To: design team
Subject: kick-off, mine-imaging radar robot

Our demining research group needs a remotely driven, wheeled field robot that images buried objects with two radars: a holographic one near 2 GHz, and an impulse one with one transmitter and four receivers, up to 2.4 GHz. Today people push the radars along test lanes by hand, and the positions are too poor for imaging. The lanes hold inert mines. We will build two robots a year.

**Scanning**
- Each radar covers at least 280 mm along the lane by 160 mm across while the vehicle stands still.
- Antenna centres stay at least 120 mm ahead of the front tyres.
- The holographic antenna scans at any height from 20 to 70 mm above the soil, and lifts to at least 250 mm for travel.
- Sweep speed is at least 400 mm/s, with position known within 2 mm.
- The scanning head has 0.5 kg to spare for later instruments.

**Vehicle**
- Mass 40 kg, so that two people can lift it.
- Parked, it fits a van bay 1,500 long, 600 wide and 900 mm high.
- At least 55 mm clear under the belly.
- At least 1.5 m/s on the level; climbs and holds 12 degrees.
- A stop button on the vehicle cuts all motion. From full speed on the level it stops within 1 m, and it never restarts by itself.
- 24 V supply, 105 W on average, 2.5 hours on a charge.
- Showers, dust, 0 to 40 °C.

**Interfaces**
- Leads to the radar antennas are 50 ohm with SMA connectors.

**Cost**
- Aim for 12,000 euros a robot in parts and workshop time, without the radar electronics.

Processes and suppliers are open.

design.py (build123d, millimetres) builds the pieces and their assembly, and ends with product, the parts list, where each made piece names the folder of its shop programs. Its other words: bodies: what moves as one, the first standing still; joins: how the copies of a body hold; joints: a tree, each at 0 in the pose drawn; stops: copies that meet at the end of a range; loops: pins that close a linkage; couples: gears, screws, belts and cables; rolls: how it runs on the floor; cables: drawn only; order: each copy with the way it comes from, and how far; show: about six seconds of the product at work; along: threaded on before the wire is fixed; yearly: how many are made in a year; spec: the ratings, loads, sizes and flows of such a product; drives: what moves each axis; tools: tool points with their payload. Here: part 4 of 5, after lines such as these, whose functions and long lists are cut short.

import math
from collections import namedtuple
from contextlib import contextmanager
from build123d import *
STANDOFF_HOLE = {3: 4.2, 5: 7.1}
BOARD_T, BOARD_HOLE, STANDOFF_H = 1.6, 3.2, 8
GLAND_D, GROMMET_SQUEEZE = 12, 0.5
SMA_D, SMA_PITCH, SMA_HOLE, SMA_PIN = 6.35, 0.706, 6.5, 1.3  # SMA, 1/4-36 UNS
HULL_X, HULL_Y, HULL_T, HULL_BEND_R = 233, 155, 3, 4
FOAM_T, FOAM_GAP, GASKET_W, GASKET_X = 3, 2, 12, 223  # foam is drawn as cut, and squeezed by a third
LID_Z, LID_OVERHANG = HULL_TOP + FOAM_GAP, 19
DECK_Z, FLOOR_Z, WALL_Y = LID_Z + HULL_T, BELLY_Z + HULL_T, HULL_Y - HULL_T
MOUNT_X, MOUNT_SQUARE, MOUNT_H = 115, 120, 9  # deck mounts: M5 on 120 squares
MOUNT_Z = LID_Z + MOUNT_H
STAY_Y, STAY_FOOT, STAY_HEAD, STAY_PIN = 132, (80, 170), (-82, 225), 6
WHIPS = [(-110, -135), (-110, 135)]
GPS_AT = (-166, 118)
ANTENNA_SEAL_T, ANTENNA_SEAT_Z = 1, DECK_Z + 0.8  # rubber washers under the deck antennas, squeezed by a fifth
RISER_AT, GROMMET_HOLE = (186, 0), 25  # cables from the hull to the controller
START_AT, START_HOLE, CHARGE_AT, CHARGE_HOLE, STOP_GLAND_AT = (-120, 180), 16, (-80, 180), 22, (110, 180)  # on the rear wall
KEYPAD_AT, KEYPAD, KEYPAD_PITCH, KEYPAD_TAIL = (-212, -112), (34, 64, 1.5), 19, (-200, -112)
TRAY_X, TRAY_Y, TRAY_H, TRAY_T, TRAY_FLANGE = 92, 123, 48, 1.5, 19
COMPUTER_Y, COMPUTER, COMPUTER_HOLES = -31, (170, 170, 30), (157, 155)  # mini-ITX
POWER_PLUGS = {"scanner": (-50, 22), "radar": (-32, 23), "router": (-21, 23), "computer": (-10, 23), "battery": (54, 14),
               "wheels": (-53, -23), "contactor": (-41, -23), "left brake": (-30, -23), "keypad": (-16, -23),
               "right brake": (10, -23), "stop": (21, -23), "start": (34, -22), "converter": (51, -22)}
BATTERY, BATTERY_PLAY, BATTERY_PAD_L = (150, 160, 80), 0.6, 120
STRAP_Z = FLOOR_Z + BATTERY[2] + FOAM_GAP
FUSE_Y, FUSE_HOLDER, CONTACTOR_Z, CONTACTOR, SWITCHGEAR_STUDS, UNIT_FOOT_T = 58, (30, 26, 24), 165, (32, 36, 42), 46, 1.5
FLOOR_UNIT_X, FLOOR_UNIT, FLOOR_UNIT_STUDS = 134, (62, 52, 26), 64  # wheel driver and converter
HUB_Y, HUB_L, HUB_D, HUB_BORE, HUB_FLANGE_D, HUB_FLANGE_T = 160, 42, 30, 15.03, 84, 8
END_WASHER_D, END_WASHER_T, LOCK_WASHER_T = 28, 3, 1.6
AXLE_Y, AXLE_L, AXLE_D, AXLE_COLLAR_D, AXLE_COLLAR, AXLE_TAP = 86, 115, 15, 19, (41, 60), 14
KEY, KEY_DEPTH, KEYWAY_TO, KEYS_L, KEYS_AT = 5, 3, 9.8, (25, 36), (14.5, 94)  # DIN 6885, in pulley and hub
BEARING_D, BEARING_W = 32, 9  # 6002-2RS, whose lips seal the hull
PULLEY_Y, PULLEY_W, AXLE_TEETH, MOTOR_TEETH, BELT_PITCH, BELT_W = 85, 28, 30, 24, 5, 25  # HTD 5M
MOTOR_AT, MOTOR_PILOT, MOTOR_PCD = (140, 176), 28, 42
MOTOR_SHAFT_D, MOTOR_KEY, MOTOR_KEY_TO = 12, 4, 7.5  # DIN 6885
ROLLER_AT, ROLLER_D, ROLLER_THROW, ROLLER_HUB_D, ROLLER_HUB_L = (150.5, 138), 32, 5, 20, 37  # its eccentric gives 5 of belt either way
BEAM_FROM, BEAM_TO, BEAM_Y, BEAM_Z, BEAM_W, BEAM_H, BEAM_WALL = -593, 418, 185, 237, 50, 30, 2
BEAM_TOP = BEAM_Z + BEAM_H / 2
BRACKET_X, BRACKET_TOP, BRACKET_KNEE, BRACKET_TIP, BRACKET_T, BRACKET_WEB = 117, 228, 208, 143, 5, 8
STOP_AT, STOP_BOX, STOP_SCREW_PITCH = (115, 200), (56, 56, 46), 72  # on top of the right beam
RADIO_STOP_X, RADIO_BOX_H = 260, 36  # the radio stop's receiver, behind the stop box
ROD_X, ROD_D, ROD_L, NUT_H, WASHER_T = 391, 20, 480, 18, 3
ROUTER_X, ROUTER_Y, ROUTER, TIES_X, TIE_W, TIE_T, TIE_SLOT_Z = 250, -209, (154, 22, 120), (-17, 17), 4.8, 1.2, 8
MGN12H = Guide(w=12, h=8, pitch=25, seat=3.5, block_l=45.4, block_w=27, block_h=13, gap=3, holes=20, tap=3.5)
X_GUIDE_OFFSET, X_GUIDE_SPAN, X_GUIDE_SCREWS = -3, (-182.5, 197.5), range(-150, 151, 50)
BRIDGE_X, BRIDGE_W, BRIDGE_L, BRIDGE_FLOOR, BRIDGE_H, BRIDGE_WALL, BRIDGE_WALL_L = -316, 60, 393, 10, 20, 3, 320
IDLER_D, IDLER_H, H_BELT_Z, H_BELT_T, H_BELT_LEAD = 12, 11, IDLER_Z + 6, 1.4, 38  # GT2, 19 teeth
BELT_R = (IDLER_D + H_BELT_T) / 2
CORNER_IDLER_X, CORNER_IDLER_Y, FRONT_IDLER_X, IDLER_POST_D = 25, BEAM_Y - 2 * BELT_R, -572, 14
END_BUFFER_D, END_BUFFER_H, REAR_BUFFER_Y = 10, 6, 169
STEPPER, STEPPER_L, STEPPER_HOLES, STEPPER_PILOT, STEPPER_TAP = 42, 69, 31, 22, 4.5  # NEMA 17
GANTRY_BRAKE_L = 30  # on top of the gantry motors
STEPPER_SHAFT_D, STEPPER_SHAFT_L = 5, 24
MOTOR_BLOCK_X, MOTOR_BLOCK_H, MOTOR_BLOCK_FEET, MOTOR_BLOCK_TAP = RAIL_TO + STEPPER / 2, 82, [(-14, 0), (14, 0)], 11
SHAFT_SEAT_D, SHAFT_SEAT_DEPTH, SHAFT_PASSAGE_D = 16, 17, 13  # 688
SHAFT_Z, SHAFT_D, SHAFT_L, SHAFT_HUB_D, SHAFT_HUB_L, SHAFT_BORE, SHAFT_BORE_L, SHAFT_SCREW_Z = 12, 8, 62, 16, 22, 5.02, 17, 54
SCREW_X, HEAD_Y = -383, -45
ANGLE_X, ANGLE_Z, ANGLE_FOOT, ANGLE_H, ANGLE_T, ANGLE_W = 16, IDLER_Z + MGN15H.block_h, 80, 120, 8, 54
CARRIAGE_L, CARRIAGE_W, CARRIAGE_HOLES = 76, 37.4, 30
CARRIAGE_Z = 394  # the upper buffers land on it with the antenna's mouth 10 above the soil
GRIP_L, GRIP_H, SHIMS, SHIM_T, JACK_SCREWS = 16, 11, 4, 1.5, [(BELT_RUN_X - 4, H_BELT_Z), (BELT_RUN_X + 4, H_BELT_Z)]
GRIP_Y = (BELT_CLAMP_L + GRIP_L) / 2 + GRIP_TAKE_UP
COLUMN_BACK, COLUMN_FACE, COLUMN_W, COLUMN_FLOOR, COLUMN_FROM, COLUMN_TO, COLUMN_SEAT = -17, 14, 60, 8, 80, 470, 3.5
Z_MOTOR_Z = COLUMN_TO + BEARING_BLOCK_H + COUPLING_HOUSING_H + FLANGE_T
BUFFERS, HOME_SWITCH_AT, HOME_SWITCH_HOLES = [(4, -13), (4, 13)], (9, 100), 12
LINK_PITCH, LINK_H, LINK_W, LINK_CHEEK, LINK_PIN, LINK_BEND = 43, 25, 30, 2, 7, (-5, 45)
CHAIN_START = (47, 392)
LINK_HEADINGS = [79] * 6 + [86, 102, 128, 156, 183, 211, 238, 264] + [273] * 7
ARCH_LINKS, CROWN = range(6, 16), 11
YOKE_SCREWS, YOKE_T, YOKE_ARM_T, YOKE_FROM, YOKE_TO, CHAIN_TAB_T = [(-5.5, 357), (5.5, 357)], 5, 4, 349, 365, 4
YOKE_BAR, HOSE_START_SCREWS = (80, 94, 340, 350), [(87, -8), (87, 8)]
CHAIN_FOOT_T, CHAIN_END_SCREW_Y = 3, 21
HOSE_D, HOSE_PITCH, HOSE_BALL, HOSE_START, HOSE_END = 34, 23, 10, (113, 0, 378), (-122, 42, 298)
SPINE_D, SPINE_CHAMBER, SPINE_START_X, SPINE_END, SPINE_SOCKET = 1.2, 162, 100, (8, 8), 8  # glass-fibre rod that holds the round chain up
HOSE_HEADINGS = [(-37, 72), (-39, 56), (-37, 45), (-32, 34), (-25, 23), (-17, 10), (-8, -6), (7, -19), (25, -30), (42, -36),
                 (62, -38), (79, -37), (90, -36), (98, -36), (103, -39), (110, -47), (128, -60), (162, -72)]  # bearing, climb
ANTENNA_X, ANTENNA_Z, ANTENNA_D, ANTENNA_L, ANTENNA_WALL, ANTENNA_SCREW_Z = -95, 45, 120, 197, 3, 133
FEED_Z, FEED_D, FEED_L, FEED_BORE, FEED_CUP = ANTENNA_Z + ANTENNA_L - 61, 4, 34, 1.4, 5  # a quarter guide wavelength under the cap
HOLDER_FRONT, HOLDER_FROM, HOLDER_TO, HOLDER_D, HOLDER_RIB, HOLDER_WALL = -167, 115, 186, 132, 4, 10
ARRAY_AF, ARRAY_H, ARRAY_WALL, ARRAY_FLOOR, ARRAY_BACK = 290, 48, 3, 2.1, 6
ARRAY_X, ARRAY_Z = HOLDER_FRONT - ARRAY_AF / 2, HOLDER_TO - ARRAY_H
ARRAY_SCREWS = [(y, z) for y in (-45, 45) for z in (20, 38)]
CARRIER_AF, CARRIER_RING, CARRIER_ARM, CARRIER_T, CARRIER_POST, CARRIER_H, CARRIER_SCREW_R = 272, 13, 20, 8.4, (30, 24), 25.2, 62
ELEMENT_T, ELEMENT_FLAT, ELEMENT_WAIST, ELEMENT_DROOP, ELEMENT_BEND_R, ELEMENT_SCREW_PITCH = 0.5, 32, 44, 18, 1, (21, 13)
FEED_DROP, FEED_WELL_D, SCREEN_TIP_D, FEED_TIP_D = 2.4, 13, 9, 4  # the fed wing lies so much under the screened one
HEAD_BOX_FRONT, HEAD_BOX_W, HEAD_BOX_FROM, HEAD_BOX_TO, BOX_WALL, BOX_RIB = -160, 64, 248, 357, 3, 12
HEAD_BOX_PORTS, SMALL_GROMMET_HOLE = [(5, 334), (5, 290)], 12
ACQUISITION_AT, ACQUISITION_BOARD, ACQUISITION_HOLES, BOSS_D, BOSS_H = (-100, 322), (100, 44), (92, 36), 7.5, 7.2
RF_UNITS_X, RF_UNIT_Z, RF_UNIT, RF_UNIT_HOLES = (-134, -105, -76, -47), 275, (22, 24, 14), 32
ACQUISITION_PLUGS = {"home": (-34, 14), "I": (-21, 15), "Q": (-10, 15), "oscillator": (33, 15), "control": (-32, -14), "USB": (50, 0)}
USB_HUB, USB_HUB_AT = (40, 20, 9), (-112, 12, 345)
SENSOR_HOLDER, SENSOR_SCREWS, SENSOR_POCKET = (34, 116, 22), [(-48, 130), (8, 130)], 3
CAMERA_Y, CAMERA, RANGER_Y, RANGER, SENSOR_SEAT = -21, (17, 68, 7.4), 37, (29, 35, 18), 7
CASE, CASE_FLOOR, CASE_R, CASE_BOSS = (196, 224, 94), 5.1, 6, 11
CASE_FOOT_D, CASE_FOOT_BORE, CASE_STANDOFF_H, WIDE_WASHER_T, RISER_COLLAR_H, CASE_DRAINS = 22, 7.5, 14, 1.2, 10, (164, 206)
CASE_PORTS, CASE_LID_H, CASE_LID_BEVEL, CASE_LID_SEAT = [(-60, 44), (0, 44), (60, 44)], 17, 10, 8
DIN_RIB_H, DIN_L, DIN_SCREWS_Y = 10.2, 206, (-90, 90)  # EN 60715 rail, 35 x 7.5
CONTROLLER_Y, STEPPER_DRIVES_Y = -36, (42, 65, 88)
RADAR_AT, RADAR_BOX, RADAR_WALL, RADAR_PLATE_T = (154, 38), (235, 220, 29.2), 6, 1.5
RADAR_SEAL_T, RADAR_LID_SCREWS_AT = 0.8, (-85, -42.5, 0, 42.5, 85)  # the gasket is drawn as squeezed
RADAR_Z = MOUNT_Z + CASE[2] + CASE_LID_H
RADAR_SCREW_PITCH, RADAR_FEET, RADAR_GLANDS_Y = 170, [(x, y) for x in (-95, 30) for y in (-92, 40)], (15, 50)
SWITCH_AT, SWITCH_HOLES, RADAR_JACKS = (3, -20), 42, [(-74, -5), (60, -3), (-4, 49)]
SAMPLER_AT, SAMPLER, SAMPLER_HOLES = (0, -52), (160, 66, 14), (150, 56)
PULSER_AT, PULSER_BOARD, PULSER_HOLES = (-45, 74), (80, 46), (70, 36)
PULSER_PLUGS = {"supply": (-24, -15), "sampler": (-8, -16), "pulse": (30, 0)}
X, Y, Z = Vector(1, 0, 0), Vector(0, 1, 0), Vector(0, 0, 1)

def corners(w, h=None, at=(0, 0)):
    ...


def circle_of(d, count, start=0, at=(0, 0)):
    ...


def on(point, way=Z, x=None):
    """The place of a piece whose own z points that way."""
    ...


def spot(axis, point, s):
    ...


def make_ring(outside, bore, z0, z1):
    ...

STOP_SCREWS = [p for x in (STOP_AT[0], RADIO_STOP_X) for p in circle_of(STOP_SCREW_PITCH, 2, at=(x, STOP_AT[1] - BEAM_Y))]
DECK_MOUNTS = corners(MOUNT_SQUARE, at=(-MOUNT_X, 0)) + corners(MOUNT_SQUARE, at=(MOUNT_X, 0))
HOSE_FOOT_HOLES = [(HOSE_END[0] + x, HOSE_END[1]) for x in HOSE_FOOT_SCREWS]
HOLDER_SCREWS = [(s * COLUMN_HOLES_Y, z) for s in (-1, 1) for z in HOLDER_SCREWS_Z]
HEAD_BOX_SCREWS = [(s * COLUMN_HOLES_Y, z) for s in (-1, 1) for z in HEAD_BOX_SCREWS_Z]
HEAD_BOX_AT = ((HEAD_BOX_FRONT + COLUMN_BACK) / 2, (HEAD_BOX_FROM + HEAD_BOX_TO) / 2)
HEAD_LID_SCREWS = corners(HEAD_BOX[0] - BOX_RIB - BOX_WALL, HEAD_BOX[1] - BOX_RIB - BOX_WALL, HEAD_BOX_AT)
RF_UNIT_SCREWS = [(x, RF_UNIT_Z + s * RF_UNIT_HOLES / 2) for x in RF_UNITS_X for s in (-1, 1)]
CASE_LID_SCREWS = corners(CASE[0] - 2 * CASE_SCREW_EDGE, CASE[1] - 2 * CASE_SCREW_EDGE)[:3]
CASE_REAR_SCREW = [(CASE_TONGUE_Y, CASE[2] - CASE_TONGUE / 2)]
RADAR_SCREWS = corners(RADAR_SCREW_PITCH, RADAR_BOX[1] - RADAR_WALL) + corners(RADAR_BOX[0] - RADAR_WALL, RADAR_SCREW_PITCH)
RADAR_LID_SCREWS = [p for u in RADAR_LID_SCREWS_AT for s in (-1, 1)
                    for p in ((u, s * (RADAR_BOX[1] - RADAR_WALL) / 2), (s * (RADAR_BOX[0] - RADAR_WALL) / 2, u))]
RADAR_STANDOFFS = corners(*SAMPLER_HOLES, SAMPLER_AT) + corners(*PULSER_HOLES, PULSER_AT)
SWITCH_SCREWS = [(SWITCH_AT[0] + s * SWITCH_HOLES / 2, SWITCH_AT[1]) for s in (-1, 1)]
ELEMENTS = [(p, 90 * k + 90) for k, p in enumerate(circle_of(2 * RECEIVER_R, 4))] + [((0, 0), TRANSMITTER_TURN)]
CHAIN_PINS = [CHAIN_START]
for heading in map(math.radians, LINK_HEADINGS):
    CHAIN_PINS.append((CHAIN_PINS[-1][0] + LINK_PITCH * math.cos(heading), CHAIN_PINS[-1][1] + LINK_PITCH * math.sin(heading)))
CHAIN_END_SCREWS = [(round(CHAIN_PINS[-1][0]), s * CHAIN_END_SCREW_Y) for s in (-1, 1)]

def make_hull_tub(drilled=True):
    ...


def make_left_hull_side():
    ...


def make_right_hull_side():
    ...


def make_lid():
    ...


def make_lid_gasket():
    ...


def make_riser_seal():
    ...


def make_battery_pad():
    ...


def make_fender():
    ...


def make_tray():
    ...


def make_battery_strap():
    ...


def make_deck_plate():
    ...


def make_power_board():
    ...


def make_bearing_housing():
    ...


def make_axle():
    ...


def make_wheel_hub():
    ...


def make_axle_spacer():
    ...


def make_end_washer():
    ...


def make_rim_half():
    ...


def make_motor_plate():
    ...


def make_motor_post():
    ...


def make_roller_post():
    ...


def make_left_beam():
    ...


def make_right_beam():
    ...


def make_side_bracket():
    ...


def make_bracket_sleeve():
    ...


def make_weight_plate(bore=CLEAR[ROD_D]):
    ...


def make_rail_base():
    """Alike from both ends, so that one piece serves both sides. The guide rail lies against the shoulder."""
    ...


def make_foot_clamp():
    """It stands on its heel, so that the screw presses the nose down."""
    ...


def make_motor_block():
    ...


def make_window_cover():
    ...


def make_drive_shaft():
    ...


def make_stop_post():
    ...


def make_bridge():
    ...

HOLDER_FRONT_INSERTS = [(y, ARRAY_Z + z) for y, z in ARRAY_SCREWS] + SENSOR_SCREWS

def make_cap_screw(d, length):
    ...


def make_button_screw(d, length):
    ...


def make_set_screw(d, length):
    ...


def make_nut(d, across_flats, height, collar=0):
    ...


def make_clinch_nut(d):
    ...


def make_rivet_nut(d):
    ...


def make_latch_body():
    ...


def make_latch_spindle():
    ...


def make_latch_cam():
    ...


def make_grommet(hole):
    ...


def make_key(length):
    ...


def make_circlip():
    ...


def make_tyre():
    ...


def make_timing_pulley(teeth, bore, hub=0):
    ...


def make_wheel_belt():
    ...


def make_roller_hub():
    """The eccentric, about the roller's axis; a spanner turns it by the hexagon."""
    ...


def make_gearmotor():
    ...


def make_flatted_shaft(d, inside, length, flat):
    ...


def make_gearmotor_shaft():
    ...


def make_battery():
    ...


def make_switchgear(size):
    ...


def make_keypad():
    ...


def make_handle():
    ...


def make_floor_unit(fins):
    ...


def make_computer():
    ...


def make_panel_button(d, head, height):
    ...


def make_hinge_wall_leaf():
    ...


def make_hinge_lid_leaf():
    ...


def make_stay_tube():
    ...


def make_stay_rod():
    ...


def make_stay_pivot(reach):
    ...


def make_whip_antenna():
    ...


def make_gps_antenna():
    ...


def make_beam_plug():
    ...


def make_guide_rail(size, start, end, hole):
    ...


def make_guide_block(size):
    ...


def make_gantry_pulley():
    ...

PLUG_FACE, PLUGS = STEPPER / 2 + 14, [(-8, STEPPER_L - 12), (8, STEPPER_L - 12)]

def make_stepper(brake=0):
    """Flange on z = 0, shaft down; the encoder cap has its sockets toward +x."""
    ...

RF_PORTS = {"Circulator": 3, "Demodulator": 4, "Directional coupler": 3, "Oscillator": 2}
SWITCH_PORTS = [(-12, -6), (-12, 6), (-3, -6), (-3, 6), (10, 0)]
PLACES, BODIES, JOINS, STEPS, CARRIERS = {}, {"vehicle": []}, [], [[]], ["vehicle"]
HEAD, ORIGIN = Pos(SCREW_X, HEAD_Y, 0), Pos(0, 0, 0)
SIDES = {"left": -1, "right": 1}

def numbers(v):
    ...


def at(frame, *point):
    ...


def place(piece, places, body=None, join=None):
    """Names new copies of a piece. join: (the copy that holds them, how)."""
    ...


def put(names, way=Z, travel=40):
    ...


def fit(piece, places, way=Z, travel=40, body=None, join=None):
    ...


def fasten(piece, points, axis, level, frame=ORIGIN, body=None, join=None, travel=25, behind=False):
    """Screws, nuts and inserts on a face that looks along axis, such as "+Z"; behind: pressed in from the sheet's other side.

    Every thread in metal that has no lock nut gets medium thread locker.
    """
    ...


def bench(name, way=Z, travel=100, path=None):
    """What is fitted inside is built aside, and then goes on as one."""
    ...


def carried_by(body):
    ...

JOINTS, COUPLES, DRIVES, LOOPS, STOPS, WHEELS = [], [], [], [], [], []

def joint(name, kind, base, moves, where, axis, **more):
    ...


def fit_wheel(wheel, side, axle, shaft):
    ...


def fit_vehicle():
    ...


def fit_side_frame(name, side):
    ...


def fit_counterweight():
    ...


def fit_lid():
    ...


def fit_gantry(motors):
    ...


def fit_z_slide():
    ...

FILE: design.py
def fit_radars_to_column():
    array, antenna = HEAD * Pos(ARRAY_X, 0, ARRAY_Z), HEAD * Pos(ANTENNA_X, 0, ANTENNA_Z)
    carrier, sensors = array * Pos(0, 0, ARRAY_FLOOR), HEAD * Pos(HOLDER_FRONT - SENSOR_HOLDER[0] / 2, 0, HOLDER_FROM)
    with bench("head holder", -X, 30):
        holder = fit("Head holder", HEAD, body="head")
        fasten("Insert M4", HOLDER_SCREWS, "+X", COLUMN_BACK, HEAD, "head", (holder, "press"))  # all inserts are knurled and melted in
        fasten("Insert M4", HOLDER_FRONT_INSERTS, "-X", HOLDER_FRONT, HEAD, "head", (holder, "press"))
        with bench("holographic antenna", Z, 160):
            tube = fit("Antenna tube", antenna, body="head")
            fit("Antenna cap", antenna * Pos(0, 0, ANTENNA_L), Z, 40, "head", (tube, "glue"))  # silver-filled epoxy
            with bench("feed", -Y, 60):
                jack = fasten("SMA jack", [(ANTENNA_X, FEED_Z)], "-Y", -ANTENNA_D / 2, HEAD, "head")
                fasten("Feed pin", [(ANTENNA_X, FEED_Z)], "-Y", 6.5 - ANTENNA_D / 2, HEAD, "head", (jack, "solder"), behind=True)
        for axis, s in (("-Y", -1), ("+Y", 1)):
            fasten("Button screw M3x10", [(ANTENNA_X, ANTENNA_SCREW_Z)], axis, s * (HOLDER_D / 2 + 1), HEAD, "head")
    fasten("Cap screw M4x10", HOLDER_SCREWS, "+X", COLUMN_BACK + COLUMN_SEAT, HEAD, "head", travel=45)
    with bench("sensors", -X, 30):
        fit("Sensor holder", sensors, body="head")
        fit("Depth camera", sensors * Pos(0, CAMERA_Y, SENSOR_POCKET), -Z, 20, "head")
        fit("Rangefinder", sensors * Pos(0, RANGER_Y, SENSOR_POCKET), -Z, 20, "head")
        fasten("Cap screw M3x8", [(0, CAMERA_Y), (0, RANGER_Y)], "+Z", SENSOR_SEAT, sensors, "head")
    fasten("Cap screw M4x16", SENSOR_SCREWS, "-X", HOLDER_FRONT - 9, HEAD, "head", travel=45)
    fit("Array case", array, -X, 30, "head")
    fasten("Button screw M4x12", ARRAY_SCREWS, "-X", ARRAY_AF / 2 - ARRAY_BACK, array, "head")
    fit("Array carrier", carrier, Z, 60, "head")
    fasten("Tapping screw 2.9x9.5", circle_of(2 * CARRIER_SCREW_R, 4), "-Z", 0, array, "head")
    for k, (point, turn) in enumerate(ELEMENTS):
        where = carrier * Location((*point, CARRIER_H), (0, 0, turn))
        kind, screws = "Receiver" if k < 4 else "Transmitter", corners(*ELEMENT_SCREW_PITCH)
        with bench(f"element {k + 1}", Z, 50):
            element = fit(f"{kind} element", where * Rot(0, 0, 180), body="head")
            jack = fit("SMA solder jack", where * Pos(0, 0, ELEMENT_T), Z, 20, "head", (element, "solder"))
            fit(f"{kind} feed wing", where * Pos(0, 0, -FEED_DROP), -Z, 20, "head", (jack, "solder"))  # on the centre pin
        fasten("Tapping screw 2.9x9.5", screws[2:], "+Z", ELEMENT_T - FEED_DROP, where, "head")
        fasten("Tapping screw 2.9x9.5", screws[:2], "+Z", ELEMENT_T, where, "head")
    with bench("head box", -X, 30):
        box, seat = fit("Head box", HEAD, body="head"), BOX_WALL + BOSS_H - HEAD_BOX_W / 2
        fasten("Insert M4", HEAD_BOX_SCREWS, "+X", COLUMN_BACK, HEAD, "head", (box, "press"))
        fasten("Insert M3", CHAIN_END_SCREWS, "+Z", HEAD_BOX_TO, HEAD, "head", (box, "press"))
        for grommet, port in zip(("Twin grommet", "Grommet 12"), HEAD_BOX_PORTS):
            fasten(grommet, [port], "-X", HEAD_BOX_FRONT, HEAD, "head", (box, "snap"))
        fasten("Acquisition board", [ACQUISITION_AT], "+Y", seat, HEAD, "head", travel=60)
        for unit, x in zip(RF_PORTS, RF_UNITS_X):
            fasten(unit, [(x, RF_UNIT_Z)], "+Y", seat, HEAD, "head", travel=60)
        fasten("Tapping screw 2.9x9.5", corners(*ACQUISITION_HOLES, ACQUISITION_AT) + RF_UNIT_SCREWS, "+Y", seat + BOARD_T, HEAD, "head", travel=65)
        fit("USB hub", HEAD * Pos(*USB_HUB_AT), Y, 40, "head", (box, "glue"))
        fasten("Head box gasket", [HEAD_BOX_AT], "+Y", HEAD_BOX_W / 2 - BOX_WALL - FOAM_GAP, HEAD, "head", (box, "glue"))
        fit("Head box lid", HEAD * Pos(0, HEAD_BOX_W / 2 - BOX_WALL, 0), Y, 20, "head")
        fasten("Tapping screw 2.9x9.5", HEAD_LID_SCREWS, "+Y", HEAD_BOX_W / 2, HEAD, "head")
    fasten("Cap screw M4x10", HEAD_BOX_SCREWS, "+X", COLUMN_BACK + COLUMN_SEAT, HEAD, "head", travel=45)


CASE_AT, RADAR = Pos(MOUNT_X, 0, MOUNT_Z), Pos(*RADAR_AT, RADAR_Z)
RADAR_TOP = RADAR_BOX[2] + 2 * RADAR_PLATE_T + RADAR_SEAL_T


def fit_deck_electronics():
    fasten("Housing foot", DECK_MOUNTS[4:], "+Z", DECK_Z)
    housing = fit("Controller housing", CASE_AT)
    for piece, above in (("Wide washer M5", 0), ("Button screw M5x12", WIDE_WASHER_T)):
        fasten(piece, corners(MOUNT_SQUARE), "+Z", CASE_FLOOR + above, CASE_AT)
    fasten("Cable entry", CASE_PORTS, "-X", -CASE[0] / 2, CASE_AT, join=(housing, "snap"))
    rail = fit("DIN rail", CASE_AT * Pos(0, 0, DIN_RIB_H), Z, 100)
    fasten("Tapping screw 2.9x9.5", [(0, y) for y in DIN_SCREWS_Y], "+Z", DIN_RIB_H + 1, CASE_AT)
    fit("Motion controller", CASE_AT * Pos(0, CONTROLLER_Y, DIN_RIB_H), Z, 100, join=(rail, "snap"))
    fit("Stepper drive", [CASE_AT * Pos(0, y, DIN_RIB_H) for y in STEPPER_DRIVES_Y], Z, 100, join=(rail, "snap"))
    with bench("controller lid"):
        cover = fit("Controller lid", CASE_AT * Pos(0, 0, CASE[2]))
        fit("Controller gasket", CASE_AT * Pos(0, 0, CASE[2] + FOAM_GAP - FOAM_T), -Z, join=(cover, "glue"))
    fasten("Tapping screw 2.9x16", CASE_LID_SCREWS, "+Z", CASE[2] + CASE_LID_SEAT, CASE_AT, travel=35)
    fasten("Tapping screw 2.9x9.5", CASE_REAR_SCREW, "+X", CASE[0] / 2, CASE_AT)
    length, width, _ = RADAR_BOX
    with bench("impulse radar box"):  # floor and walls are bedded in conductive silicone
        floor = fit("Radar floor", RADAR)
        fasten("Standoff M3x8", RADAR_STANDOFFS, "+Z", 0, RADAR, join=(floor, "press"), behind=True)
        fit("Radar side wall", [RADAR * Pos(0, s * (width - RADAR_WALL) / 2, RADAR_PLATE_T) for s in (-1, 1)])
        for wall, s in (("Radar front wall", -1), ("Radar rear wall", 1)):
            fit(wall, RADAR * Location((s * (length - RADAR_WALL) / 2, 0, RADAR_PLATE_T), (0, 0, 90)))
        fasten("Button screw M3x8", RADAR_SCREWS, "-Z", 0, RADAR)
        fasten("Cable gland", [(y, RADAR_TOP / 2) for y in RADAR_GLANDS_Y], "-X", -length / 2, RADAR)
        fit("Sampling receiver", RADAR * Pos(*SAMPLER_AT, STANDOFF_H))
        fit("Pulser board", RADAR * Pos(*PULSER_AT, STANDOFF_H))
        fasten("Button screw M3x8", RADAR_STANDOFFS, "+Z", STANDOFF_H + BOARD_T, RADAR)
    fasten("Tapping screw 2.9x9.5", RADAR_FEET, "+Z", RADAR_PLATE_T, RADAR)
    with bench("impulse radar lid"):
        lid = fit("Radar lid", RADAR * Pos(0, 0, RADAR_TOP - RADAR_PLATE_T))
        fit("Radar gasket", RADAR * Pos(0, 0, RADAR_TOP - RADAR_PLATE_T - RADAR_SEAL_T), -Z, join=(lid, "glue"))  # conductive silicone
        fasten("Clinch nut M3", SWITCH_SCREWS, "-Z", RADAR_TOP - RADAR_PLATE_T, RADAR, join=(lid, "press"))
        fit("Receiver switch", RADAR * Pos(*SWITCH_AT, RADAR_TOP))
        fasten("Cap screw M3x12", SWITCH_SCREWS, "+Z", RADAR_TOP + 8, RADAR)
        fasten("SMA jack", RADAR_JACKS, "+Z", RADAR_TOP, RADAR)
        fasten("SMA nut", RADAR_JACKS, "-Z", RADAR_TOP - RADAR_PLATE_T, RADAR)
    fit("Radar frame", RADAR * Pos(0, 0, RADAR_TOP))
    fasten("Button screw M3x8", RADAR_LID_SCREWS, "+Z", RADAR_TOP + RADAR_PLATE_T, RADAR)


def fit_stop_station():
    put(place("Stop box", Pos(*STOP_AT, BEAM_TOP)) + place("Stop button", Pos(*STOP_AT, BEAM_TOP + STOP_BOX[2])))
    fit("Radio stop receiver", Pos(RADIO_STOP_X, STOP_AT[1], BEAM_TOP))
    fasten("Button screw M4x12", STOP_SCREWS, "+Z", BOX_WALL, Pos(0, BEAM_Y, BEAM_TOP))


def fit_router():
    router = fit("Router", Pos(ROUTER_X, ROUTER_Y, BEAM_TOP))
    for x in TIES_X:
        JOINS.append([fit("Cable tie", Pos(ROUTER_X + x, 0, 0), "tied", join=(router, "tie")), "Left beam-1", "tie"])


LINKS = [HEAD * Location((x, 0, z), (0, -heading, 0)) for (x, z), heading in zip(CHAIN_PINS, LINK_HEADINGS)]
LINK_BODIES = [f"chain link {k + 1}" if k in ARCH_LINKS else "carriage" if k < ARCH_LINKS[0] else "head" for k in range(len(LINKS))]
ROUND_LINKS, centre, across = [], at(HEAD, *HOSE_START), X
for heading, climb in HOSE_HEADINGS:
    ahead = X.rotate(Axis.Y, -climb).rotate(Axis.Z, heading)
    across = (across - ahead * across.dot(ahead)).normalized()
    ROUND_LINKS.append(on(centre, ahead, across))
    centre += ahead * HOSE_PITCH
ROUND_BODIES = [f"round link {k + 1}" for k in range(len(ROUND_LINKS))]


def fit_chains():
    fit("Cable yoke", HEAD, X, 80, "carriage")
    put(place("Chain start", HEAD, "carriage") + place("Chain end", HEAD, "head"), Z, 60)
    fasten("Cap screw M4x16", YOKE_SCREWS, "+X", ANGLE_X + ANGLE_T + YOKE_T + CHAIN_TAB_T, HEAD, "carriage")
    fasten("Cap screw M3x8", CHAIN_END_SCREWS, "+Z", HEAD_BOX_TO + CHAIN_FOOT_T, HEAD, "head")
    fit("Round chain start", HEAD * Pos(*HOSE_START), Z, 70, "carriage")
    fit("Round chain foot", Pos(*HOSE_END), body="lid")
    fasten("Tapping screw 2.9x9.5", HOSE_START_SCREWS, "+Z", YOKE_BAR[3] + CHAIN_FOOT_T, HEAD, "carriage")
    fasten("Button screw M4x8", HOSE_FOOT_HOLES, "+Z", MOUNT_Z + HULL_T + CHAIN_FOOT_T, body="lid")
    fit("Lead clip", HEAD * Pos(-92, 0, HEAD_BOX_TO), body="head", join=("Head box-1", "glue"))
    fit("Chain tie", HEAD * Pos(42.5, 0, 371), "tied", body="carriage", join=("Chain start-1", "tie"))
    links = ["Chain start-1"] + [fit("Chain link", where, "opened", body=body) for where, body in zip(LINKS, LINK_BODIES)] + ["Chain end-1"]
    for k, pair in enumerate(zip(links[1:], links)):  # the cheeks spring open over the pins of the link before
        if k not in ARCH_LINKS and k - 1 not in ARCH_LINKS:
            JOINS.append([*pair, "linked"])
    for k in [*range(ARCH_LINKS.start, CROWN), *range(ARCH_LINKS.stop, CROWN, -1)]:  # both legs rise to the crown
        bent, sense = LINK_HEADINGS[k] - LINK_HEADINGS[k - 1], 1 if k < CROWN else -1
        joint(f"chain pin {k + 1}", "hinge", *LINK_BODIES[k - 1:k + 1][::sense], LINKS[k].position, Y * -sense, range=[end - bent for end in LINK_BEND], limp=True)
    LOOPS.append({"between": LINK_BODIES[CROWN - 1:CROWN + 1], "at": numbers(LINKS[CROWN].position), "axis": [0, 1, 0]})
    for k, (where, base, body) in enumerate(zip(ROUND_LINKS, ["carriage"] + ROUND_BODIES, ROUND_BODIES)):
        fit("Round link", where, "opened", body=body)  # each socket snaps onto the ball before; the chain is limp
        joint(f"chain ball {k + 1}", "ball", base, body, where.position, where.z_axis.direction, range=[-30, 30])
    LOOPS.append({"between": ["lid", ROUND_BODIES[-1]], "type": "ball", "at": HOSE_END, "axis": [0, 0, 1]})


bare_axles = fit_vehicle()
gantry_motors = {"left": fit_side_frame("left", -1)}
fit_counterweight()
gantry_motors["right"] = fit_side_frame("right", 1)
for face, sign in (("-Y", -1), ("+Y", 1)):
    fasten("Washer M20", [(ROD_X, BEAM_Z)], face, sign * (BEAM_Y + BEAM_W / 2), travel=40)
    fasten("Nut M20", [(ROD_X, BEAM_Z)], face, sign * (BEAM_Y + BEAM_W / 2 + WASHER_T), travel=40)
with carried_by("lid"):
    fit_lid()
for bare_axle in bare_axles:
    fit_wheel(*bare_axle)
fit_gantry(gantry_motors)
with bench("column and head", path=[X * -20, Z * 400]):
    fit_z_slide()
    fit_radars_to_column()
fasten("Cap screw M5x16", corners(CARRIAGE_HOLES, at=(0, CARRIAGE_Z)), "+X", ANGLE_X + ANGLE_T, HEAD, "carriage")
fit_chains()
for stepper in PLACES["Gantry stepper"]:
    fasten("Motor plug", PLUGS, "+X", PLUG_FACE, stepper)
fit("Signal lamp", PLACES["Gantry stepper"][1] * Pos(0, 0, STEPPER_L + GANTRY_BRAKE_L), join=("Gantry stepper-2", "glue"))
with carried_by("lid"):
    fit_deck_electronics()
fit_stop_station()
fit_router()


# Cables. A way is a list of (body, corner); the corners are rounded as widely as their legs allow.

CABLES = []
BLACK_LEAD, GREY_LEAD, BLUE_LEAD, RED_LEAD = "black rubber", "#d2d4d6 plastic", "#3c48c0 plastic", "#b02020 plastic"


def via(*points, frame=ORIGIN, body="lid"):
    return [(body, at(frame, *point)) for point in points]


def on_hull(*points):
    return via(*points, body="vehicle")


def on_head(*points):
    return via(*points, frame=HEAD, body="head")


def station(body, point, ahead):
    return [body, numbers(point), numbers(Vector(ahead).normalized())]


def cable(d, finish, way):
    legs = [b - a for (_, a), (_, b) in zip(way, way[1:])]
    room = [leg.length if k in (0, len(legs) - 1) else leg.length / 2 for k, leg in enumerate(legs)]
    through = [station(*way[0], legs[0])]
    for k, (body, corner) in enumerate(way[1:-1]):
        for leg, sense in ((legs[k], -1), (legs[k + 1], 1)):
            through.append(station(body, corner + leg.normalized() * sense * min(room[k:k + 2]), leg))
    through.append(station(*way[-1], legs[-1]))
    through = through[:1] + [b for a, b in zip(through, through[1:]) if math.dist(a[1], b[1]) > 0.3]
    CABLES.append({"d": d, "finish": finish, "through": through})


def jumper(d, finish, start, end, rise, frame=ORIGIN, body="lid"):
    """An arch between two sockets that face the same way; rise is measured from the first."""
    a, b = Vector(start), Vector(end)
    level = rise.normalized() * (a - b).dot(rise.normalized())
    cable(d, finish, via(a, a + rise, b + level + rise, b, frame=frame, body=body))


def lay_h_belt():
    """GT2, 6 wide: from the carriage's left grip round the left side, across the bridge, round the right side and back."""
    z, run = H_BELT_Z, BRIDGE_X - CORNER_IDLER_X + BELT_R
    through = []
    for name, side in SIDES.items():
        half = [station("carriage", (run, HEAD_Y + side * (GRIP_Y - GRIP_L / 2), z), -Y)]
        for wheel, carrier, x, y, turns in (("front idler", "bridge", BRIDGE_X - CORNER_IDLER_X, CORNER_IDLER_Y, (0, 45, 90)),
                                            ("end idler", "vehicle", FRONT_IDLER_X, BEAM_Y, (270, 180, 90)),
                                            ("gantry motor", "vehicle", MOTOR_BLOCK_X, BEAM_Y, (90, 0, -90)),
                                            ("rear idler", "bridge", BRIDGE_X + CORNER_IDLER_X, CORNER_IDLER_Y, (90, 135, 180))):
            for body, turn in zip((carrier, f"{name} {wheel}", carrier), turns):
                out = X.rotate(Axis.Z, side * turn)
                half.append(station(body, Vector(x, side * y, z) + out * BELT_R, out.cross(Z) * (turns[1] - turns[0])))
        through += half[::-side]
    CABLES.append({"d": H_BELT_T, "finish": BLACK_LEAD, "through": through})


def from_power_board(plug, top=187):
    return on_hull((*POWER_PLUGS[plug], STRAP_Z + STANDOFF_H + BOARD_T), (*POWER_PLUGS[plug], top))


def riser(lane, start, end):
    x, y = circle_of(12, 6, at=RISER_AT)[lane]
    return via((x, y, start), (x, y, DECK_Z), (x, y, end))


def case_port(port, y, z, outside=-10, inside=42):
    y, z = CASE_PORTS[port][0] + y, MOUNT_Z + CASE_PORTS[port][1] + z
    return via((outside, y, z), (inside, y, z))


def to_stepper_drive(drive, x, y, z):
    return via((x, STEPPER_DRIVES_Y[drive] + y, z), (MOUNT_X - 50, STEPPER_DRIVES_Y[drive] + y, z))


def under_motor(end, y):
    """From above the battery down to the front (-1) or rear (1) bay."""
    return on_hull((92 * end, y, 187), (92 * end, y, 130))


def past_hinge(y):
    """Leads pass from the hull to the lid in a loop at the hinge, so that the lid can open."""
    return on_hull((-216, y, 135), (-216, y, 197)) + via((-216, y, 235), (-110, y, 235))


def to_lid(plug):
    y = {"scanner": 58, "radar": 64, "router": 69, "computer": 74}[plug]
    return from_power_board(plug) + under_motor(-1, y) + past_hinge(y)


def wire_hull():
    side, z, top, (x, axis) = FLOOR_UNIT[1] / 2, FLOOR_Z + 14, FLOOR_Z + FLOOR_UNIT[2], MOTOR_AT
    fuse, pole, wall = FUSE_HOLDER[0] / 2, CONTACTOR[0] / 2, HULL_X - 22
    stop_x, stop_y, stop_z, gap = STOP_AT[0] + STOP_BOX[0] / 2 + 10, STOP_AT[1] - 16, BEAM_TOP + 20, HULL_Y + BRACKET_T / 2
    cable(7, RED_LEAD, on_hull((40, FUSE_Y, 168), (fuse, FUSE_Y, 168)))
    cable(4, BLACK_LEAD, on_hull((stop_x, STOP_AT[1] + 16, stop_z), (RADIO_STOP_X - STOP_BOX[0] / 2 - 10, STOP_AT[1] + 16, stop_z)))
    cable(7, RED_LEAD, on_hull((-fuse, FUSE_Y, 168), (-92, 46, 168), (-92, 46, 118), (-205, 46, 118), (-205, 46, CONTACTOR_Z), (-205, pole, CONTACTOR_Z)))
    cable(7, RED_LEAD, on_hull((-205, -pole, CONTACTOR_Z), (-205, -55, CONTACTOR_Z), (-195, -55, 112), (-152, -55, z), (-152, -side, z)))
    cable(4, RED_LEAD, on_hull((BATTERY[0] / 2 + 5, -60, 125), (190, -66, 125), (190, *CHARGE_AT), (wall, *CHARGE_AT)))
    for plug, d, finish, way in (
            ("battery", 4, RED_LEAD, on_hull((8, 22, 184), (8, FUSE_Y - FUSE_HOLDER[1] / 2, 170))),
            ("wheels", 3, BLACK_LEAD, under_motor(-1, -20) + on_hull((-112, -20, 115), (-112, -20, top))),
            ("contactor", 3, BLACK_LEAD, under_motor(-1, -36) + on_hull((-205, -5, 125), (-205, -5, CONTACTOR_Z - CONTACTOR[1] / 2))),
            ("left brake", 3, BLACK_LEAD, on_hull((-55, 95, axis + 4), (26 - x, 95, axis))),
            ("right brake", 3, BLACK_LEAD, on_hull((55, -95, axis + 4), (x - 26, -95, axis))),
            ("converter", 5, RED_LEAD, under_motor(1, -14) + on_hull((112, -14, 115), (112, -14, top))),
            ("start", 4, BLACK_LEAD, under_motor(1, -44) + on_hull((180, -44, 132), (185, *START_AT), (wall, *START_AT))),
            ("keypad", 3, GREY_LEAD, under_motor(-1, -47) + on_hull((-216, -66, 135), (-216, KEYPAD_TAIL[1], 190))
             + via((*KEYPAD_TAIL, 222), (*KEYPAD_TAIL, DECK_Z))),
            ("stop", 4, BLACK_LEAD, under_motor(1, 10) + on_hull(
                (205, 45, 130), (205, *STOP_GLAND_AT), (HULL_X, *STOP_GLAND_AT), (285, *STOP_GLAND_AT), (285, gap, 229), (200, gap, 229),
                (200, gap, stop_z), (180, stop_y, stop_z), (stop_x, stop_y, stop_z)))):
        cable(d, finish, from_power_board(plug) + way)
    cable(3, BLACK_LEAD, to_lid("computer") + via((-30, 74, 235), (-30, 40, 235), (-30, 40, LID_Z - TRAY_H + STANDOFF_H + BOARD_T)))
    cable(3, GREY_LEAD, on_hull((-158, 20, top), (-158, 36, 132)) + past_hinge(36) + via((104, 30, 235), (104, 30, 215), (COMPUTER[0] / 2, 30, 215)))
    cable(5, BLACK_LEAD, on_hull((-137.5, 0, top), (-137.5, 0, axis - 31.4)))
    cable(3, GREY_LEAD, on_hull((-158, 8, top), (-158, 8, 115), (-180, 25, 135), (-180, 25, axis), (-180, 117, axis), (-x - 22, 117, axis)))
    cable(5, BLACK_LEAD, on_hull((-110, -side, z), (-110, -58, z), (-98, -58, axis), (x - 31.5, -58, axis)))
    cable(3, GREY_LEAD, on_hull((-120, -side, z), (-120, -68, z), (-98, -68, 168), (60, -68, 168), (80, -117, axis), (x - 22, -117, axis)))
    for (u, v), socket in zip(WHIPS + [GPS_AT], (-70, 20, 0)):
        cable(2, BLACK_LEAD, via((u, v, ANTENNA_SEAT_Z - 9), (u, v, 222), (u - 15, socket, 222), (-72, socket, 222)))


def wire_deck():
    ports, socket, shoulder = COMPUTER[0] / 2, MOUNT_Z + DIN_RIB_H + 39, MOUNT_Z + DIN_RIB_H + 48
    plug_x, plug_z = MOTOR_BLOCK_X + PLUG_FACE + 42, BEAM_TOP + MOTOR_BLOCK_H + PLUGS[0][1]
    cable(5, RED_LEAD, to_lid("scanner") + via((110, 58, 224)) + riser(2, 217, 300)
          + via((183, STEPPER_DRIVES_Y[0], 300), (MOUNT_X + 50, STEPPER_DRIVES_Y[0], 300)))
    for x in (MOUNT_X - 42, MOUNT_X + 42):  # bus in front and supply behind, looped from unit to unit
        starts = [(x, 16, shoulder - 2)] + [(x, y + 5, shoulder) for y in STEPPER_DRIVES_Y]
        for start, y in zip(starts, STEPPER_DRIVES_Y):
            jumper(2, BLACK_LEAD, start, (x, y - 5, shoulder), Z * 14)
    for (y, _), s in zip(PLUGS, (-1, 1)):  # the gantry motors' leads lie in loops, which reach round the edge of the open lid
        left, right = y - BEAM_Y, y + BEAM_Y
        cable(5, GREY_LEAD, on_hull((plug_x, left, plug_z), (20 - 6 * s, left, plug_z)) + via((-24 - 6 * s, -115, 325))
              + case_port(0, 3.5, 3.5 * s, -16 - 3 * s) + to_stepper_drive(0, 42, 0, 280 + 3.5 * s))
        cable(5, GREY_LEAD, on_hull((plug_x, right, plug_z), (-20 + 6 * s, right, plug_z)) + via((-22 + 6 * s, 175, 300))
              + case_port(2, 3.5, 3.5 * s, -22 + 3 * s, 38) + via((48, 88, 299 + 3.5 * s), (MOUNT_X - 50, 94, 299 + 3.5 * s)))
    lamp_z = BEAM_TOP + MOTOR_BLOCK_H + STEPPER_L + GANTRY_BRAKE_L + 5
    cable(2, BLACK_LEAD, on_hull((MOTOR_BLOCK_X + 18.4, BEAM_Y, lamp_z), (-55, BEAM_Y, lamp_z)) + via((-26, 135, 335))
          + case_port(2, 0, 8, 2, 34) + via((34, 20, 335), (MOUNT_X - 44, 0, 335), (MOUNT_X - 44, 0, shoulder - 2)))
    router = ROUTER_X - ROUTER[0] / 2 + 8
    cable(5, GREY_LEAD, on_hull((router, -210, 336), (135, -210, 340)) + via((35, -130, 412), (-8, -72, 375)) + case_port(0, -3.5, 3.5, -8)
          + via((42, -63.5, 345), (120, -14, 345)) + riser(5, 345, 215) + via((130, -70, 218), (ports, -70, 218)))
    cable(3, BLACK_LEAD, on_hull((router, -210, 282), (160, -210, 282)) + via((160, -135, 256), (0, -135, 256), (-8, -80, 262))
          + case_port(0, -3.5, -3.5, -8, 52) + via((52, -63.5, 328), (100, -8, 328)) + riser(0, 328, 212)
          + via((135, 69, 218)) + to_lid("router")[::-1])
    cable(5, GREY_LEAD, via((MOUNT_X + 10, -78, socket), (MOUNT_X + 10, -78, 337)) + riser(4, 337, 220) + via((120, -40, 220), (ports, -40, 220)))
    (data, supply), z = (RADAR_AT[1] + y for y in RADAR_GLANDS_Y), RADAR_Z + RADAR_TOP / 2
    sampler = RADAR_AT[1] + SAMPLER_AT[1] + SAMPLER[1] / 2 - 3
    pulser = {plug: at(PLACES["Pulser board"][0], *point, BOARD_T) for plug, point in PULSER_PLUGS.items()}
    jacks = [at(RADAR, *point, RADAR_TOP) for point in RADAR_JACKS]
    cable(5, GREY_LEAD, via((110, sampler, z), (110, data, z), (-28, data, z)) + case_port(2, -3.5, 3.5, -28)
          + via((42, 56.5, 354), (MOUNT_X + 10, -54, 354), (MOUNT_X + 10, -54, socket)))
    cable(4, BLACK_LEAD, via(pulser["supply"], (68, supply, z), (-36, supply, z)) + case_port(2, -3.5, -3.5, -36, 52)
          + via((52, 56.5, 338), (130, 22, 338)) + riser(1, 338, 215)
          + via((125, 64, 221)) + to_lid("radar")[::-1])
    cable(3, BLACK_LEAD, via(pulser["sampler"], pulser["sampler"] + Z * 14, (125, 40, z), (125, sampler, z)))
    cable(1.8, BLACK_LEAD, via(pulser["pulse"], pulser["pulse"] + Z * 14, jacks[2] + Vector(0, 0.7, -9)))
    for jack, s in zip(jacks, (1, -1)):
        cable(1.8, BLACK_LEAD, via(jack + Vector(0.7 * s, 0, -9), (jack.X + 16 * s, jack.Y, z), (jack.X + 16 * s, sampler, z)))
    switch = PLACES["Receiver switch"][0]
    jumper(1.8, BLACK_LEAD, at(switch, *SWITCH_PORTS[4], 18), jacks[1] + Z * 15, Z * 50)
    cable(1.8, BLACK_LEAD, via(at(switch, -26, 6, 4), at(switch, -42, 6, 4), jacks[0] + Vector(18, 0, 24), jacks[0] + Z * 24, jacks[0] + Z * 15))


def head_port(port, y, z, outside, inside):
    y, z = HEAD_BOX_PORTS[port][0] + y, HEAD_BOX_PORTS[port][1] + z
    return on_head((outside, y, z), (HEAD_BOX_FRONT, y, z), (inside, y, z))


def to_acquisition_board(plug, rise):
    return via(*[(*ACQUISITION_PLUGS[plug], BOARD_T + z) for z in (rise, 0)], frame=PLACES["Acquisition board"][0], body="head")


def rf_port(unit, k):
    return at(PLACES[unit][0], *circle_of(14, RF_PORTS[unit], 90)[k], RF_UNIT[2] + 8)


def wire_head():
    x, hub = HOLDER_FRONT - SENSOR_HOLDER[0] / 2, USB_HUB_AT[2]
    for start, end, rise in ((("Oscillator", 0), ("Directional coupler", 0), 14), (("Directional coupler", 1), ("Demodulator", 3), 9),
                             (("Directional coupler", 2), ("Circulator", 2), 25), (("Circulator", 0), ("Demodulator", 0), 14)):
        jumper(1.8, BLUE_LEAD, rf_port(*start), rf_port(*end), Y * rise, body="head")
    for start, plug in ((("Demodulator", 1), "I"), (("Demodulator", 2), "Q"), (("Oscillator", 1), "oscillator")):
        jumper(1.8, BLACK_LEAD, rf_port(*start), to_acquisition_board(plug, 0)[0][1], Y * 8, body="head")
    feed, usb = rf_port("Circulator", 1), to_acquisition_board("USB", 5)[0][1]
    cable(2.6, BLACK_LEAD, on_head((-98, 7, hub), (-98, 7, 324)) + via(usb + Vector(20, 22, 0), usb + X * 20, usb, body="head"))
    cable(1.8, GREY_LEAD, on_head((ANTENNA_X - 3, -72, FEED_Z), (-122, -70, FEED_Z), (-150, -62, 215), (-174, -10, 258))
          + head_port(1, -1.6, -1.6, -174, -149) + on_head((-149, 16, 288)) + via(feed + Y * 16, feed, body="head"))
    cable(2.6, BLACK_LEAD, on_head((x, CAMERA_Y - CAMERA[1] / 2, 112.5), (x, -66, 112.5), (-161, -64, 112.5), (-161, -64, 222), (-182, 0, 262))
          + head_port(1, -1.6, 1.6, -182, -142) + on_head((-135, 16, 320), (-112, 16, 325), (-112, 16, hub)))
    cable(2.6, BLACK_LEAD, on_head((x, RANGER_Y + RANGER[1] / 2, 108), (x, 66, 108), (-161, 64, 108), (-161, 64, 222), (-182, 10, 262))
          + head_port(1, 1.6, 1.6, -182, -142) + on_head((-128, 20, 312), (-100, 18, 320), (-100, 18, hub)))
    cable(2.4, BLACK_LEAD, on_head(spot("Y", (HOME_SWITCH_AT[0], HOME_SWITCH_AT[1] + 13), 33.5), (6, 34, 220), (4, 37, 262), (-178, 37, 262))
          + head_port(1, 1.6, -1.6, -178, -132) + to_acquisition_board("home", 24))


def through_chains(lane, chamber, last_link, level):
    """From a link of the arch, in a lane (across, toward the inside), under the yoke, through a chamber of the round chain to the deck."""
    (y, z), (u, v) = lane, circle_of(HOSE_D - 13, 1, chamber)[0]
    arch = [(body, at(link, LINK_PITCH / 2, y, z)) for link, body in zip(LINKS, LINK_BODIES)][last_link::-1]
    mouth = at(HEAD.inverse() * ROUND_LINKS[0], u, v, -10)
    loop = via((CHAIN_START[0] - z, y, CHAIN_START[1]), (CHAIN_START[0] - z, y, 322 - z), (mouth.X, mouth.Y, 322 - z), mouth, frame=HEAD, body="carriage")
    hose = [(body, at(link, u, v, HOSE_PITCH / 2)) for link, body in zip(ROUND_LINKS, ROUND_BODIES)]
    foot = at(ROUND_LINKS[-1], u, v, HOSE_PITCH)
    return arch + loop + hose + via(foot, (foot.X, foot.Y, level))


def wire_chains():
    jack = ARRAY_Z + ARRAY_FLOOR + CARRIER_H + ELEMENT_T + 12  # the leads stay under the case's rim, which passes below the beams
    sockets = [at(PLACES["Receiver switch"][0], *port, 18) for port in SWITCH_PORTS[:4]] + [at(RADAR, *RADAR_JACKS[2], RADAR_TOP + 15)]
    for lane, (element, socket) in enumerate(((3, 2), (2, 0), (4, 4), (0, 3), (1, 1))):
        (u, v), y, end = ELEMENTS[element][0], 3 * (lane - 2), sockets[socket]
        front = [(ARRAY_X + 0.97 * u, 0.97 * v, jack), (ARRAY_X, y, jack + 2)] if element < 4 else [(ARRAY_X, 0, jack + 3)]
        cable(2.4, BLUE_LEAD, on_head(*front, (ARRAY_X, y, 310), (-262, y, 402), (-170, y, 408), (-104, y, 366), (-67, y, 366))
              + through_chains((y, -1.5), 16 * lane - 140, 20, 264)
              + via((-30, 22 - y, 264), (-30, 22 - y, 385), (45, 14 + y, 476), (end.X - 16, end.Y, 488 - end.Y / 3), end + Z * 22, end))
    fit("Lead tie", [on(point, ahead, Y) for _, point, ahead in CABLES[-3]["through"][1:6:2]], "tied", body="head")
    for (y, z), s in zip(PLUGS, (-1, 1)):
        cable(5, GREY_LEAD, on_head((y, -PLUG_FACE - 14, Z_MOTOR_Z + z), (y, -68 - 3 * s, Z_MOTOR_Z + z), (y / 2 - 22, -64 - 3 * s, 545),
                                    (-42, -26, 446 - 3 * s), (-46, 3 * s - 3, 446 - 3 * s), (-66, 3 * s - 3, 468), (-67.5, 3 * s - 3, 500))
              + through_chains((3 * s - 3, 6), 17 * s, 17, 268 + 3 * s) + via((-128, -4, 268 + 3 * s), (-45, -4, 268 + 3 * s))
              + case_port(1, -3.5, 3.5 * s, -12) + to_stepper_drive(1, 42, 0, 288 + 3.5 * s))
    for s in (-1, 1):  # control lead and USB
        y = HEAD_BOX_PORTS[0][0] + 2 * s
        inner = on_head((-128, y, USB_HUB_AT[2])) if s > 0 else to_acquisition_board("control", 0)[:1]
        way = (inner + head_port(0, 2 * s, 0, -204, -128)[::-1] + on_head((-204, y, 400), (-104, 2.5 * s, 452), (-78.5, 2.5 * s, 464), (-80.5, 2.5 * s, 500))
               + through_chains((2.5 * s, -7), 120 - 15 * s, 17, 272 + 2 * s)
               + via((-70, 52, 272 + 2 * s), (-50, 4, 290 + 2 * s)) + case_port(1, 3.5, 3.5 * s, -12, 36))
        if s > 0:
            cable(3.5, BLACK_LEAD, way + via((36, 4, 327)) + riser(3, 322, 222) + via((COMPUTER[0] / 2, 0, 222)))
        else:
            cable(3.5, BLACK_LEAD, way + via((48, -8, 324), (MOUNT_X - 44, -8, 324), (MOUNT_X - 44, -8, MOUNT_Z + DIN_RIB_H + 46)))

def lay_spine():
    """Pultruded glass fibre, 0.005 N m2, glued upright into both end fittings; with the nine leads it carries the round chain's arch."""
    u, v = circle_of(HOSE_D - 13, 1, SPINE_CHAMBER)[0]
    start = via(*[(SPINE_START_X, 0, YOKE_BAR[3] + z) for z in (1, SPINE_SOCKET, 22)], frame=HEAD, body="carriage")
    end = via(*[(HOSE_END[0] + SPINE_END[0], HOSE_END[1] + SPINE_END[1], MOUNT_Z + HULL_T + z) for z in (30, SPINE_SOCKET, 1)])
    cable(SPINE_D, "black plastic", start + [(body, at(link, u, v, HOSE_PITCH / 2)) for link, body in zip(ROUND_LINKS, ROUND_BODIES)] + end)


lay_h_belt()
lay_spine()
wire_hull()
wire_deck()
wire_head()
wire_chains()


def copies(piece, shape):
    return [where * shape for where in PLACES[piece]]


if __name__ == "__main__":
    assembly = Compound(children=[
        *copies("Hull tub", make_hull_tub()),  # Hull tub
        *copies("Clinch nut M4", make_clinch_nut(4)),  # Clinch nut M4
        *copies("Stud M4x12", make_ring(4, 0, 0, 12)),  # Stud M4x12
        *copies("Left hull side", make_left_hull_side()),  # Left hull side
        *copies("Right hull side", make_right_hull_side()),  # Right hull side
        *copies("Charge socket", make_panel_button(CHARGE_HOLE, 25, 12)),  # Charge socket
        *copies("Panel nut M22", make_nut(CHARGE_HOLE, 25, 3)),  # Panel nut M22
        *copies("Panel nut M12", make_nut(GLAND_D, 17, 4)),  # Panel nut M12
        *copies("Start button", make_panel_button(START_HOLE, 13, 8)),  # Start button
        *copies("Panel nut M16", make_nut(START_HOLE, 19, 3)),  # Panel nut M16
        *copies("Wheel driver", make_floor_unit(5)),  # Wheel driver
        *copies("Converter", make_floor_unit(7)),  # Converter
        *copies("Contactor", make_switchgear(CONTACTOR)),  # Contactor
        *copies("Main fuse", make_switchgear(FUSE_HOLDER)),  # Main fuse
        *copies("Lock nut M4", make_nut(4, 7, 3.2, 1.8)),  # Lock nut M4
        *copies("Bearing housing", make_bearing_housing()),  # Bearing housing
        *copies("Axle", make_axle()),  # Axle
        *copies("Bearing 6002 inner", make_ring(20.4, AXLE_D, 0, BEARING_W)),  # Bearing 6002 inner
        *copies("Bearing 6002 outer", make_ring(BEARING_D, 20.5, 0, BEARING_W)),  # Bearing 6002 outer
        *copies("Circlip", make_circlip()),  # Circlip
        *copies("Axle spacer", make_axle_spacer()),  # Axle spacer
        *copies("Key", make_key(KEYS_L[0])),  # Key
        *copies("Hub key", make_key(KEYS_L[1])),  # Hub key
        *copies("Axle pulley", make_timing_pulley(AXLE_TEETH, HUB_BORE)),  # Axle pulley
        *copies("End washer", make_end_washer()),  # End washer
        *copies("Lock washer M6", make_ring(9.9, 6.1, 0, LOCK_WASHER_T)),  # Lock washer M6
        *copies("Button screw M6x16", make_button_screw(6, 16)),  # Button screw M6x16
        *copies("Button screw M4x10", make_button_screw(4, 10)),  # Button screw M4x10
        *copies("Motor plate", make_motor_plate()),  # Motor plate
        *copies("Gearmotor", make_gearmotor()),  # Gearmotor
        *copies("Gearmotor shaft", make_gearmotor_shaft()),  # Gearmotor shaft
        *copies("Button screw M5x12", make_button_screw(5, 12)),  # Button screw M5x12
        *copies("Motor pulley", make_timing_pulley(MOTOR_TEETH, MOTOR_SHAFT_D + 0.03, 10)),  # Motor pulley
        *copies("Set screw M4x6", make_set_screw(4, 6)),  # Set screw M4x6
        *copies("Motor post", make_motor_post()),  # Motor post
        *copies("Tension roller", make_ring(ROLLER_D, ROLLER_HUB_D + 0.06, 0, BELT_W)),  # Tension roller
        *copies("Roller hub", make_roller_hub()),  # Roller hub
        *copies("Roller post", make_roller_post()),  # Roller post
        *copies("Cap screw M6x50", make_cap_screw(6, 50)),  # Cap screw M6x50
        *copies("Button screw M6x12", make_button_screw(6, 12)),  # Button screw M6x12
        *copies("Wheel belt", make_wheel_belt()),  # Wheel belt
        *copies("Battery", make_battery()),  # Battery
        *copies("Battery strap", make_battery_strap()),  # Battery strap
        *copies("Battery pad", make_battery_pad()),  # Battery pad
        *copies("Fender", make_fender()),  # Fender
        *copies("Handle", make_handle()),  # Handle
        *copies("Button screw M4x8", make_button_screw(4, 8)),  # Button screw M4x8
        *copies("Left beam", make_left_beam()),  # Left beam
        *copies("Rivet nut M6", make_rivet_nut(6)),  # Rivet nut M6
        *copies("Rivet nut M3", make_rivet_nut(3)),  # Rivet nut M3
        *copies("Rivet nut M4", make_rivet_nut(4)),  # Rivet nut M4
        *copies("Beam plug", make_beam_plug()),  # Beam plug
        *copies("Motor block", make_motor_block()),  # Motor block
        *copies("Gantry pulley", make_gantry_pulley()),  # Gantry pulley
        *copies("Drive shaft", make_drive_shaft()),  # Drive shaft
        *copies("Bearing 688 inner", make_ring(10.6, SHAFT_D, 0, 5)),  # Bearing 688 inner
        *copies("Bearing 688 outer", make_ring(SHAFT_SEAT_D, 10.7, 0, 5)),  # Bearing 688 outer
        *copies("Gantry stepper", make_stepper(GANTRY_BRAKE_L)),  # Gantry stepper
        *copies("Gantry stepper shaft", make_flatted_shaft(STEPPER_SHAFT_D, 30, STEPPER_SHAFT_L, 0.5)),  # Gantry stepper shaft
        *copies("Cap screw M3x30", make_cap_screw(3, 30)),  # Cap screw M3x30
        *copies("Set screw M3x4", make_set_screw(3, 4)),  # Set screw M3x4
        *copies("Set screw M3x5", make_set_screw(3, 5)),  # Set screw M3x5
        *copies("Window cover", make_window_cover()),  # Window cover
        *copies("Cap screw M5x12", make_cap_screw(5, 12)),  # Cap screw M5x12
        *copies("Rail base", make_rail_base()),  # Rail base
        *copies("Foot clamp", make_foot_clamp()),  # Foot clamp
        *copies("Cap screw M3x12", make_cap_screw(3, 12)),  # Cap screw M3x12
        *copies("X guide block", make_guide_block(MGN12H)),  # X guide block
        *copies("X guide rail", make_guide_rail(MGN12H, *X_GUIDE_SPAN, X_GUIDE_SCREWS[0])),  # X guide rail
        *copies("Cap screw M3x8", make_cap_screw(3, 8)),  # Cap screw M3x8
        *copies("Side bracket", make_side_bracket()),  # Side bracket
        *copies("Bracket sleeve", make_bracket_sleeve()),  # Bracket sleeve
        *copies("Cap screw M6x20", make_cap_screw(6, 20)),  # Cap screw M6x20
        *copies("Threaded rod", make_ring(ROD_D, 0, -ROD_L, 0)),  # Threaded rod
        *copies("Weight plate", make_weight_plate()),  # Weight plate
        *copies("Washer M20", make_ring(37, 21, 0, WASHER_T)),  # Washer M20
        *copies("Nut M20", make_nut(ROD_D, 30, NUT_H)),  # Nut M20
        *copies("Right beam", make_right_beam()),  # Right beam
        *copies("Lid", make_lid()),  # Lid
        *copies("Standoff M5x9", make_ring(STANDOFF_HOLE[5], 5, 0, MOUNT_H)),  # Standoff M5x9
        *copies("Standoff M5x14", make_ring(STANDOFF_HOLE[5], 5, 0, CASE_STANDOFF_H)),  # Standoff M5x14
        *copies("Lid gasket", make_lid_gasket()),  # Lid gasket
        *copies("Grommet 25", make_grommet(GROMMET_HOLE)),  # Grommet 25
        *copies("Riser seal", make_riser_seal()),  # Riser seal
        *copies("Antenna seal", make_ring(12, SMA_D, 0, ANTENNA_SEAL_T)),  # Antenna seal
        *copies("Whip antenna", make_whip_antenna()),  # Whip antenna
        *copies("GPS antenna", make_gps_antenna()),  # GPS antenna
        *copies("SMA nut", make_nut(SMA_D, 8, 2)),  # SMA nut
        *copies("Keypad", make_keypad()),  # Keypad
        *copies("Thin nut M6", make_nut(6, 10, 3)),  # Thin nut M6
        *copies("Latch body", make_latch_body()),  # Latch body
        *copies("Latch spindle", make_latch_spindle()),  # Latch spindle
        *copies("Latch cam", make_latch_cam()),  # Latch cam
        *copies("Tray", make_tray()),  # Tray
        *copies("Standoff M3x8", make_ring(STANDOFF_HOLE[3], 3, 0, STANDOFF_H)),  # Standoff M3x8
        *copies("Stay tube", make_stay_tube()),  # Stay tube
        *copies("Stay rod", make_stay_rod()),  # Stay rod
        *copies("Hull pivot", make_stay_pivot(WALL_Y - STAY_Y)),  # Hull pivot
        *copies("Tray pivot", make_stay_pivot(STAY_Y - TRAY_Y - TRAY_T / 2)),  # Tray pivot
        *copies("Computer", make_computer()),  # Computer
        *copies("Power board", make_power_board()),  # Power board
        *copies("Button screw M3x8", make_button_screw(3, 8)),  # Button screw M3x8
        *copies("Hinge wall leaf", make_hinge_wall_leaf()),  # Hinge wall leaf
        *copies("Hinge lid leaf", make_hinge_lid_leaf()),  # Hinge lid leaf
        *copies("Deck plate", make_deck_plate()),  # Deck plate
        *copies("Wheel hub", make_wheel_hub()),  # Wheel hub
        *copies("Rim half", make_rim_half()),  # Rim half
        *copies("Tyre", make_tyre()),  # Tyre
        *copies("Cap screw M4x16", make_cap_screw(4, 16)),  # Cap screw M4x16
        *copies("Bridge", make_bridge()),  # Bridge
        *copies("End buffer", make_ring(END_BUFFER_D, 0, -END_BUFFER_H, 0)),  # End buffer
        *copies("Cap screw M3x10", make_cap_screw(3, 10)),  # Cap screw M3x10
        *copies("Stop post", make_stop_post()),  # Stop post
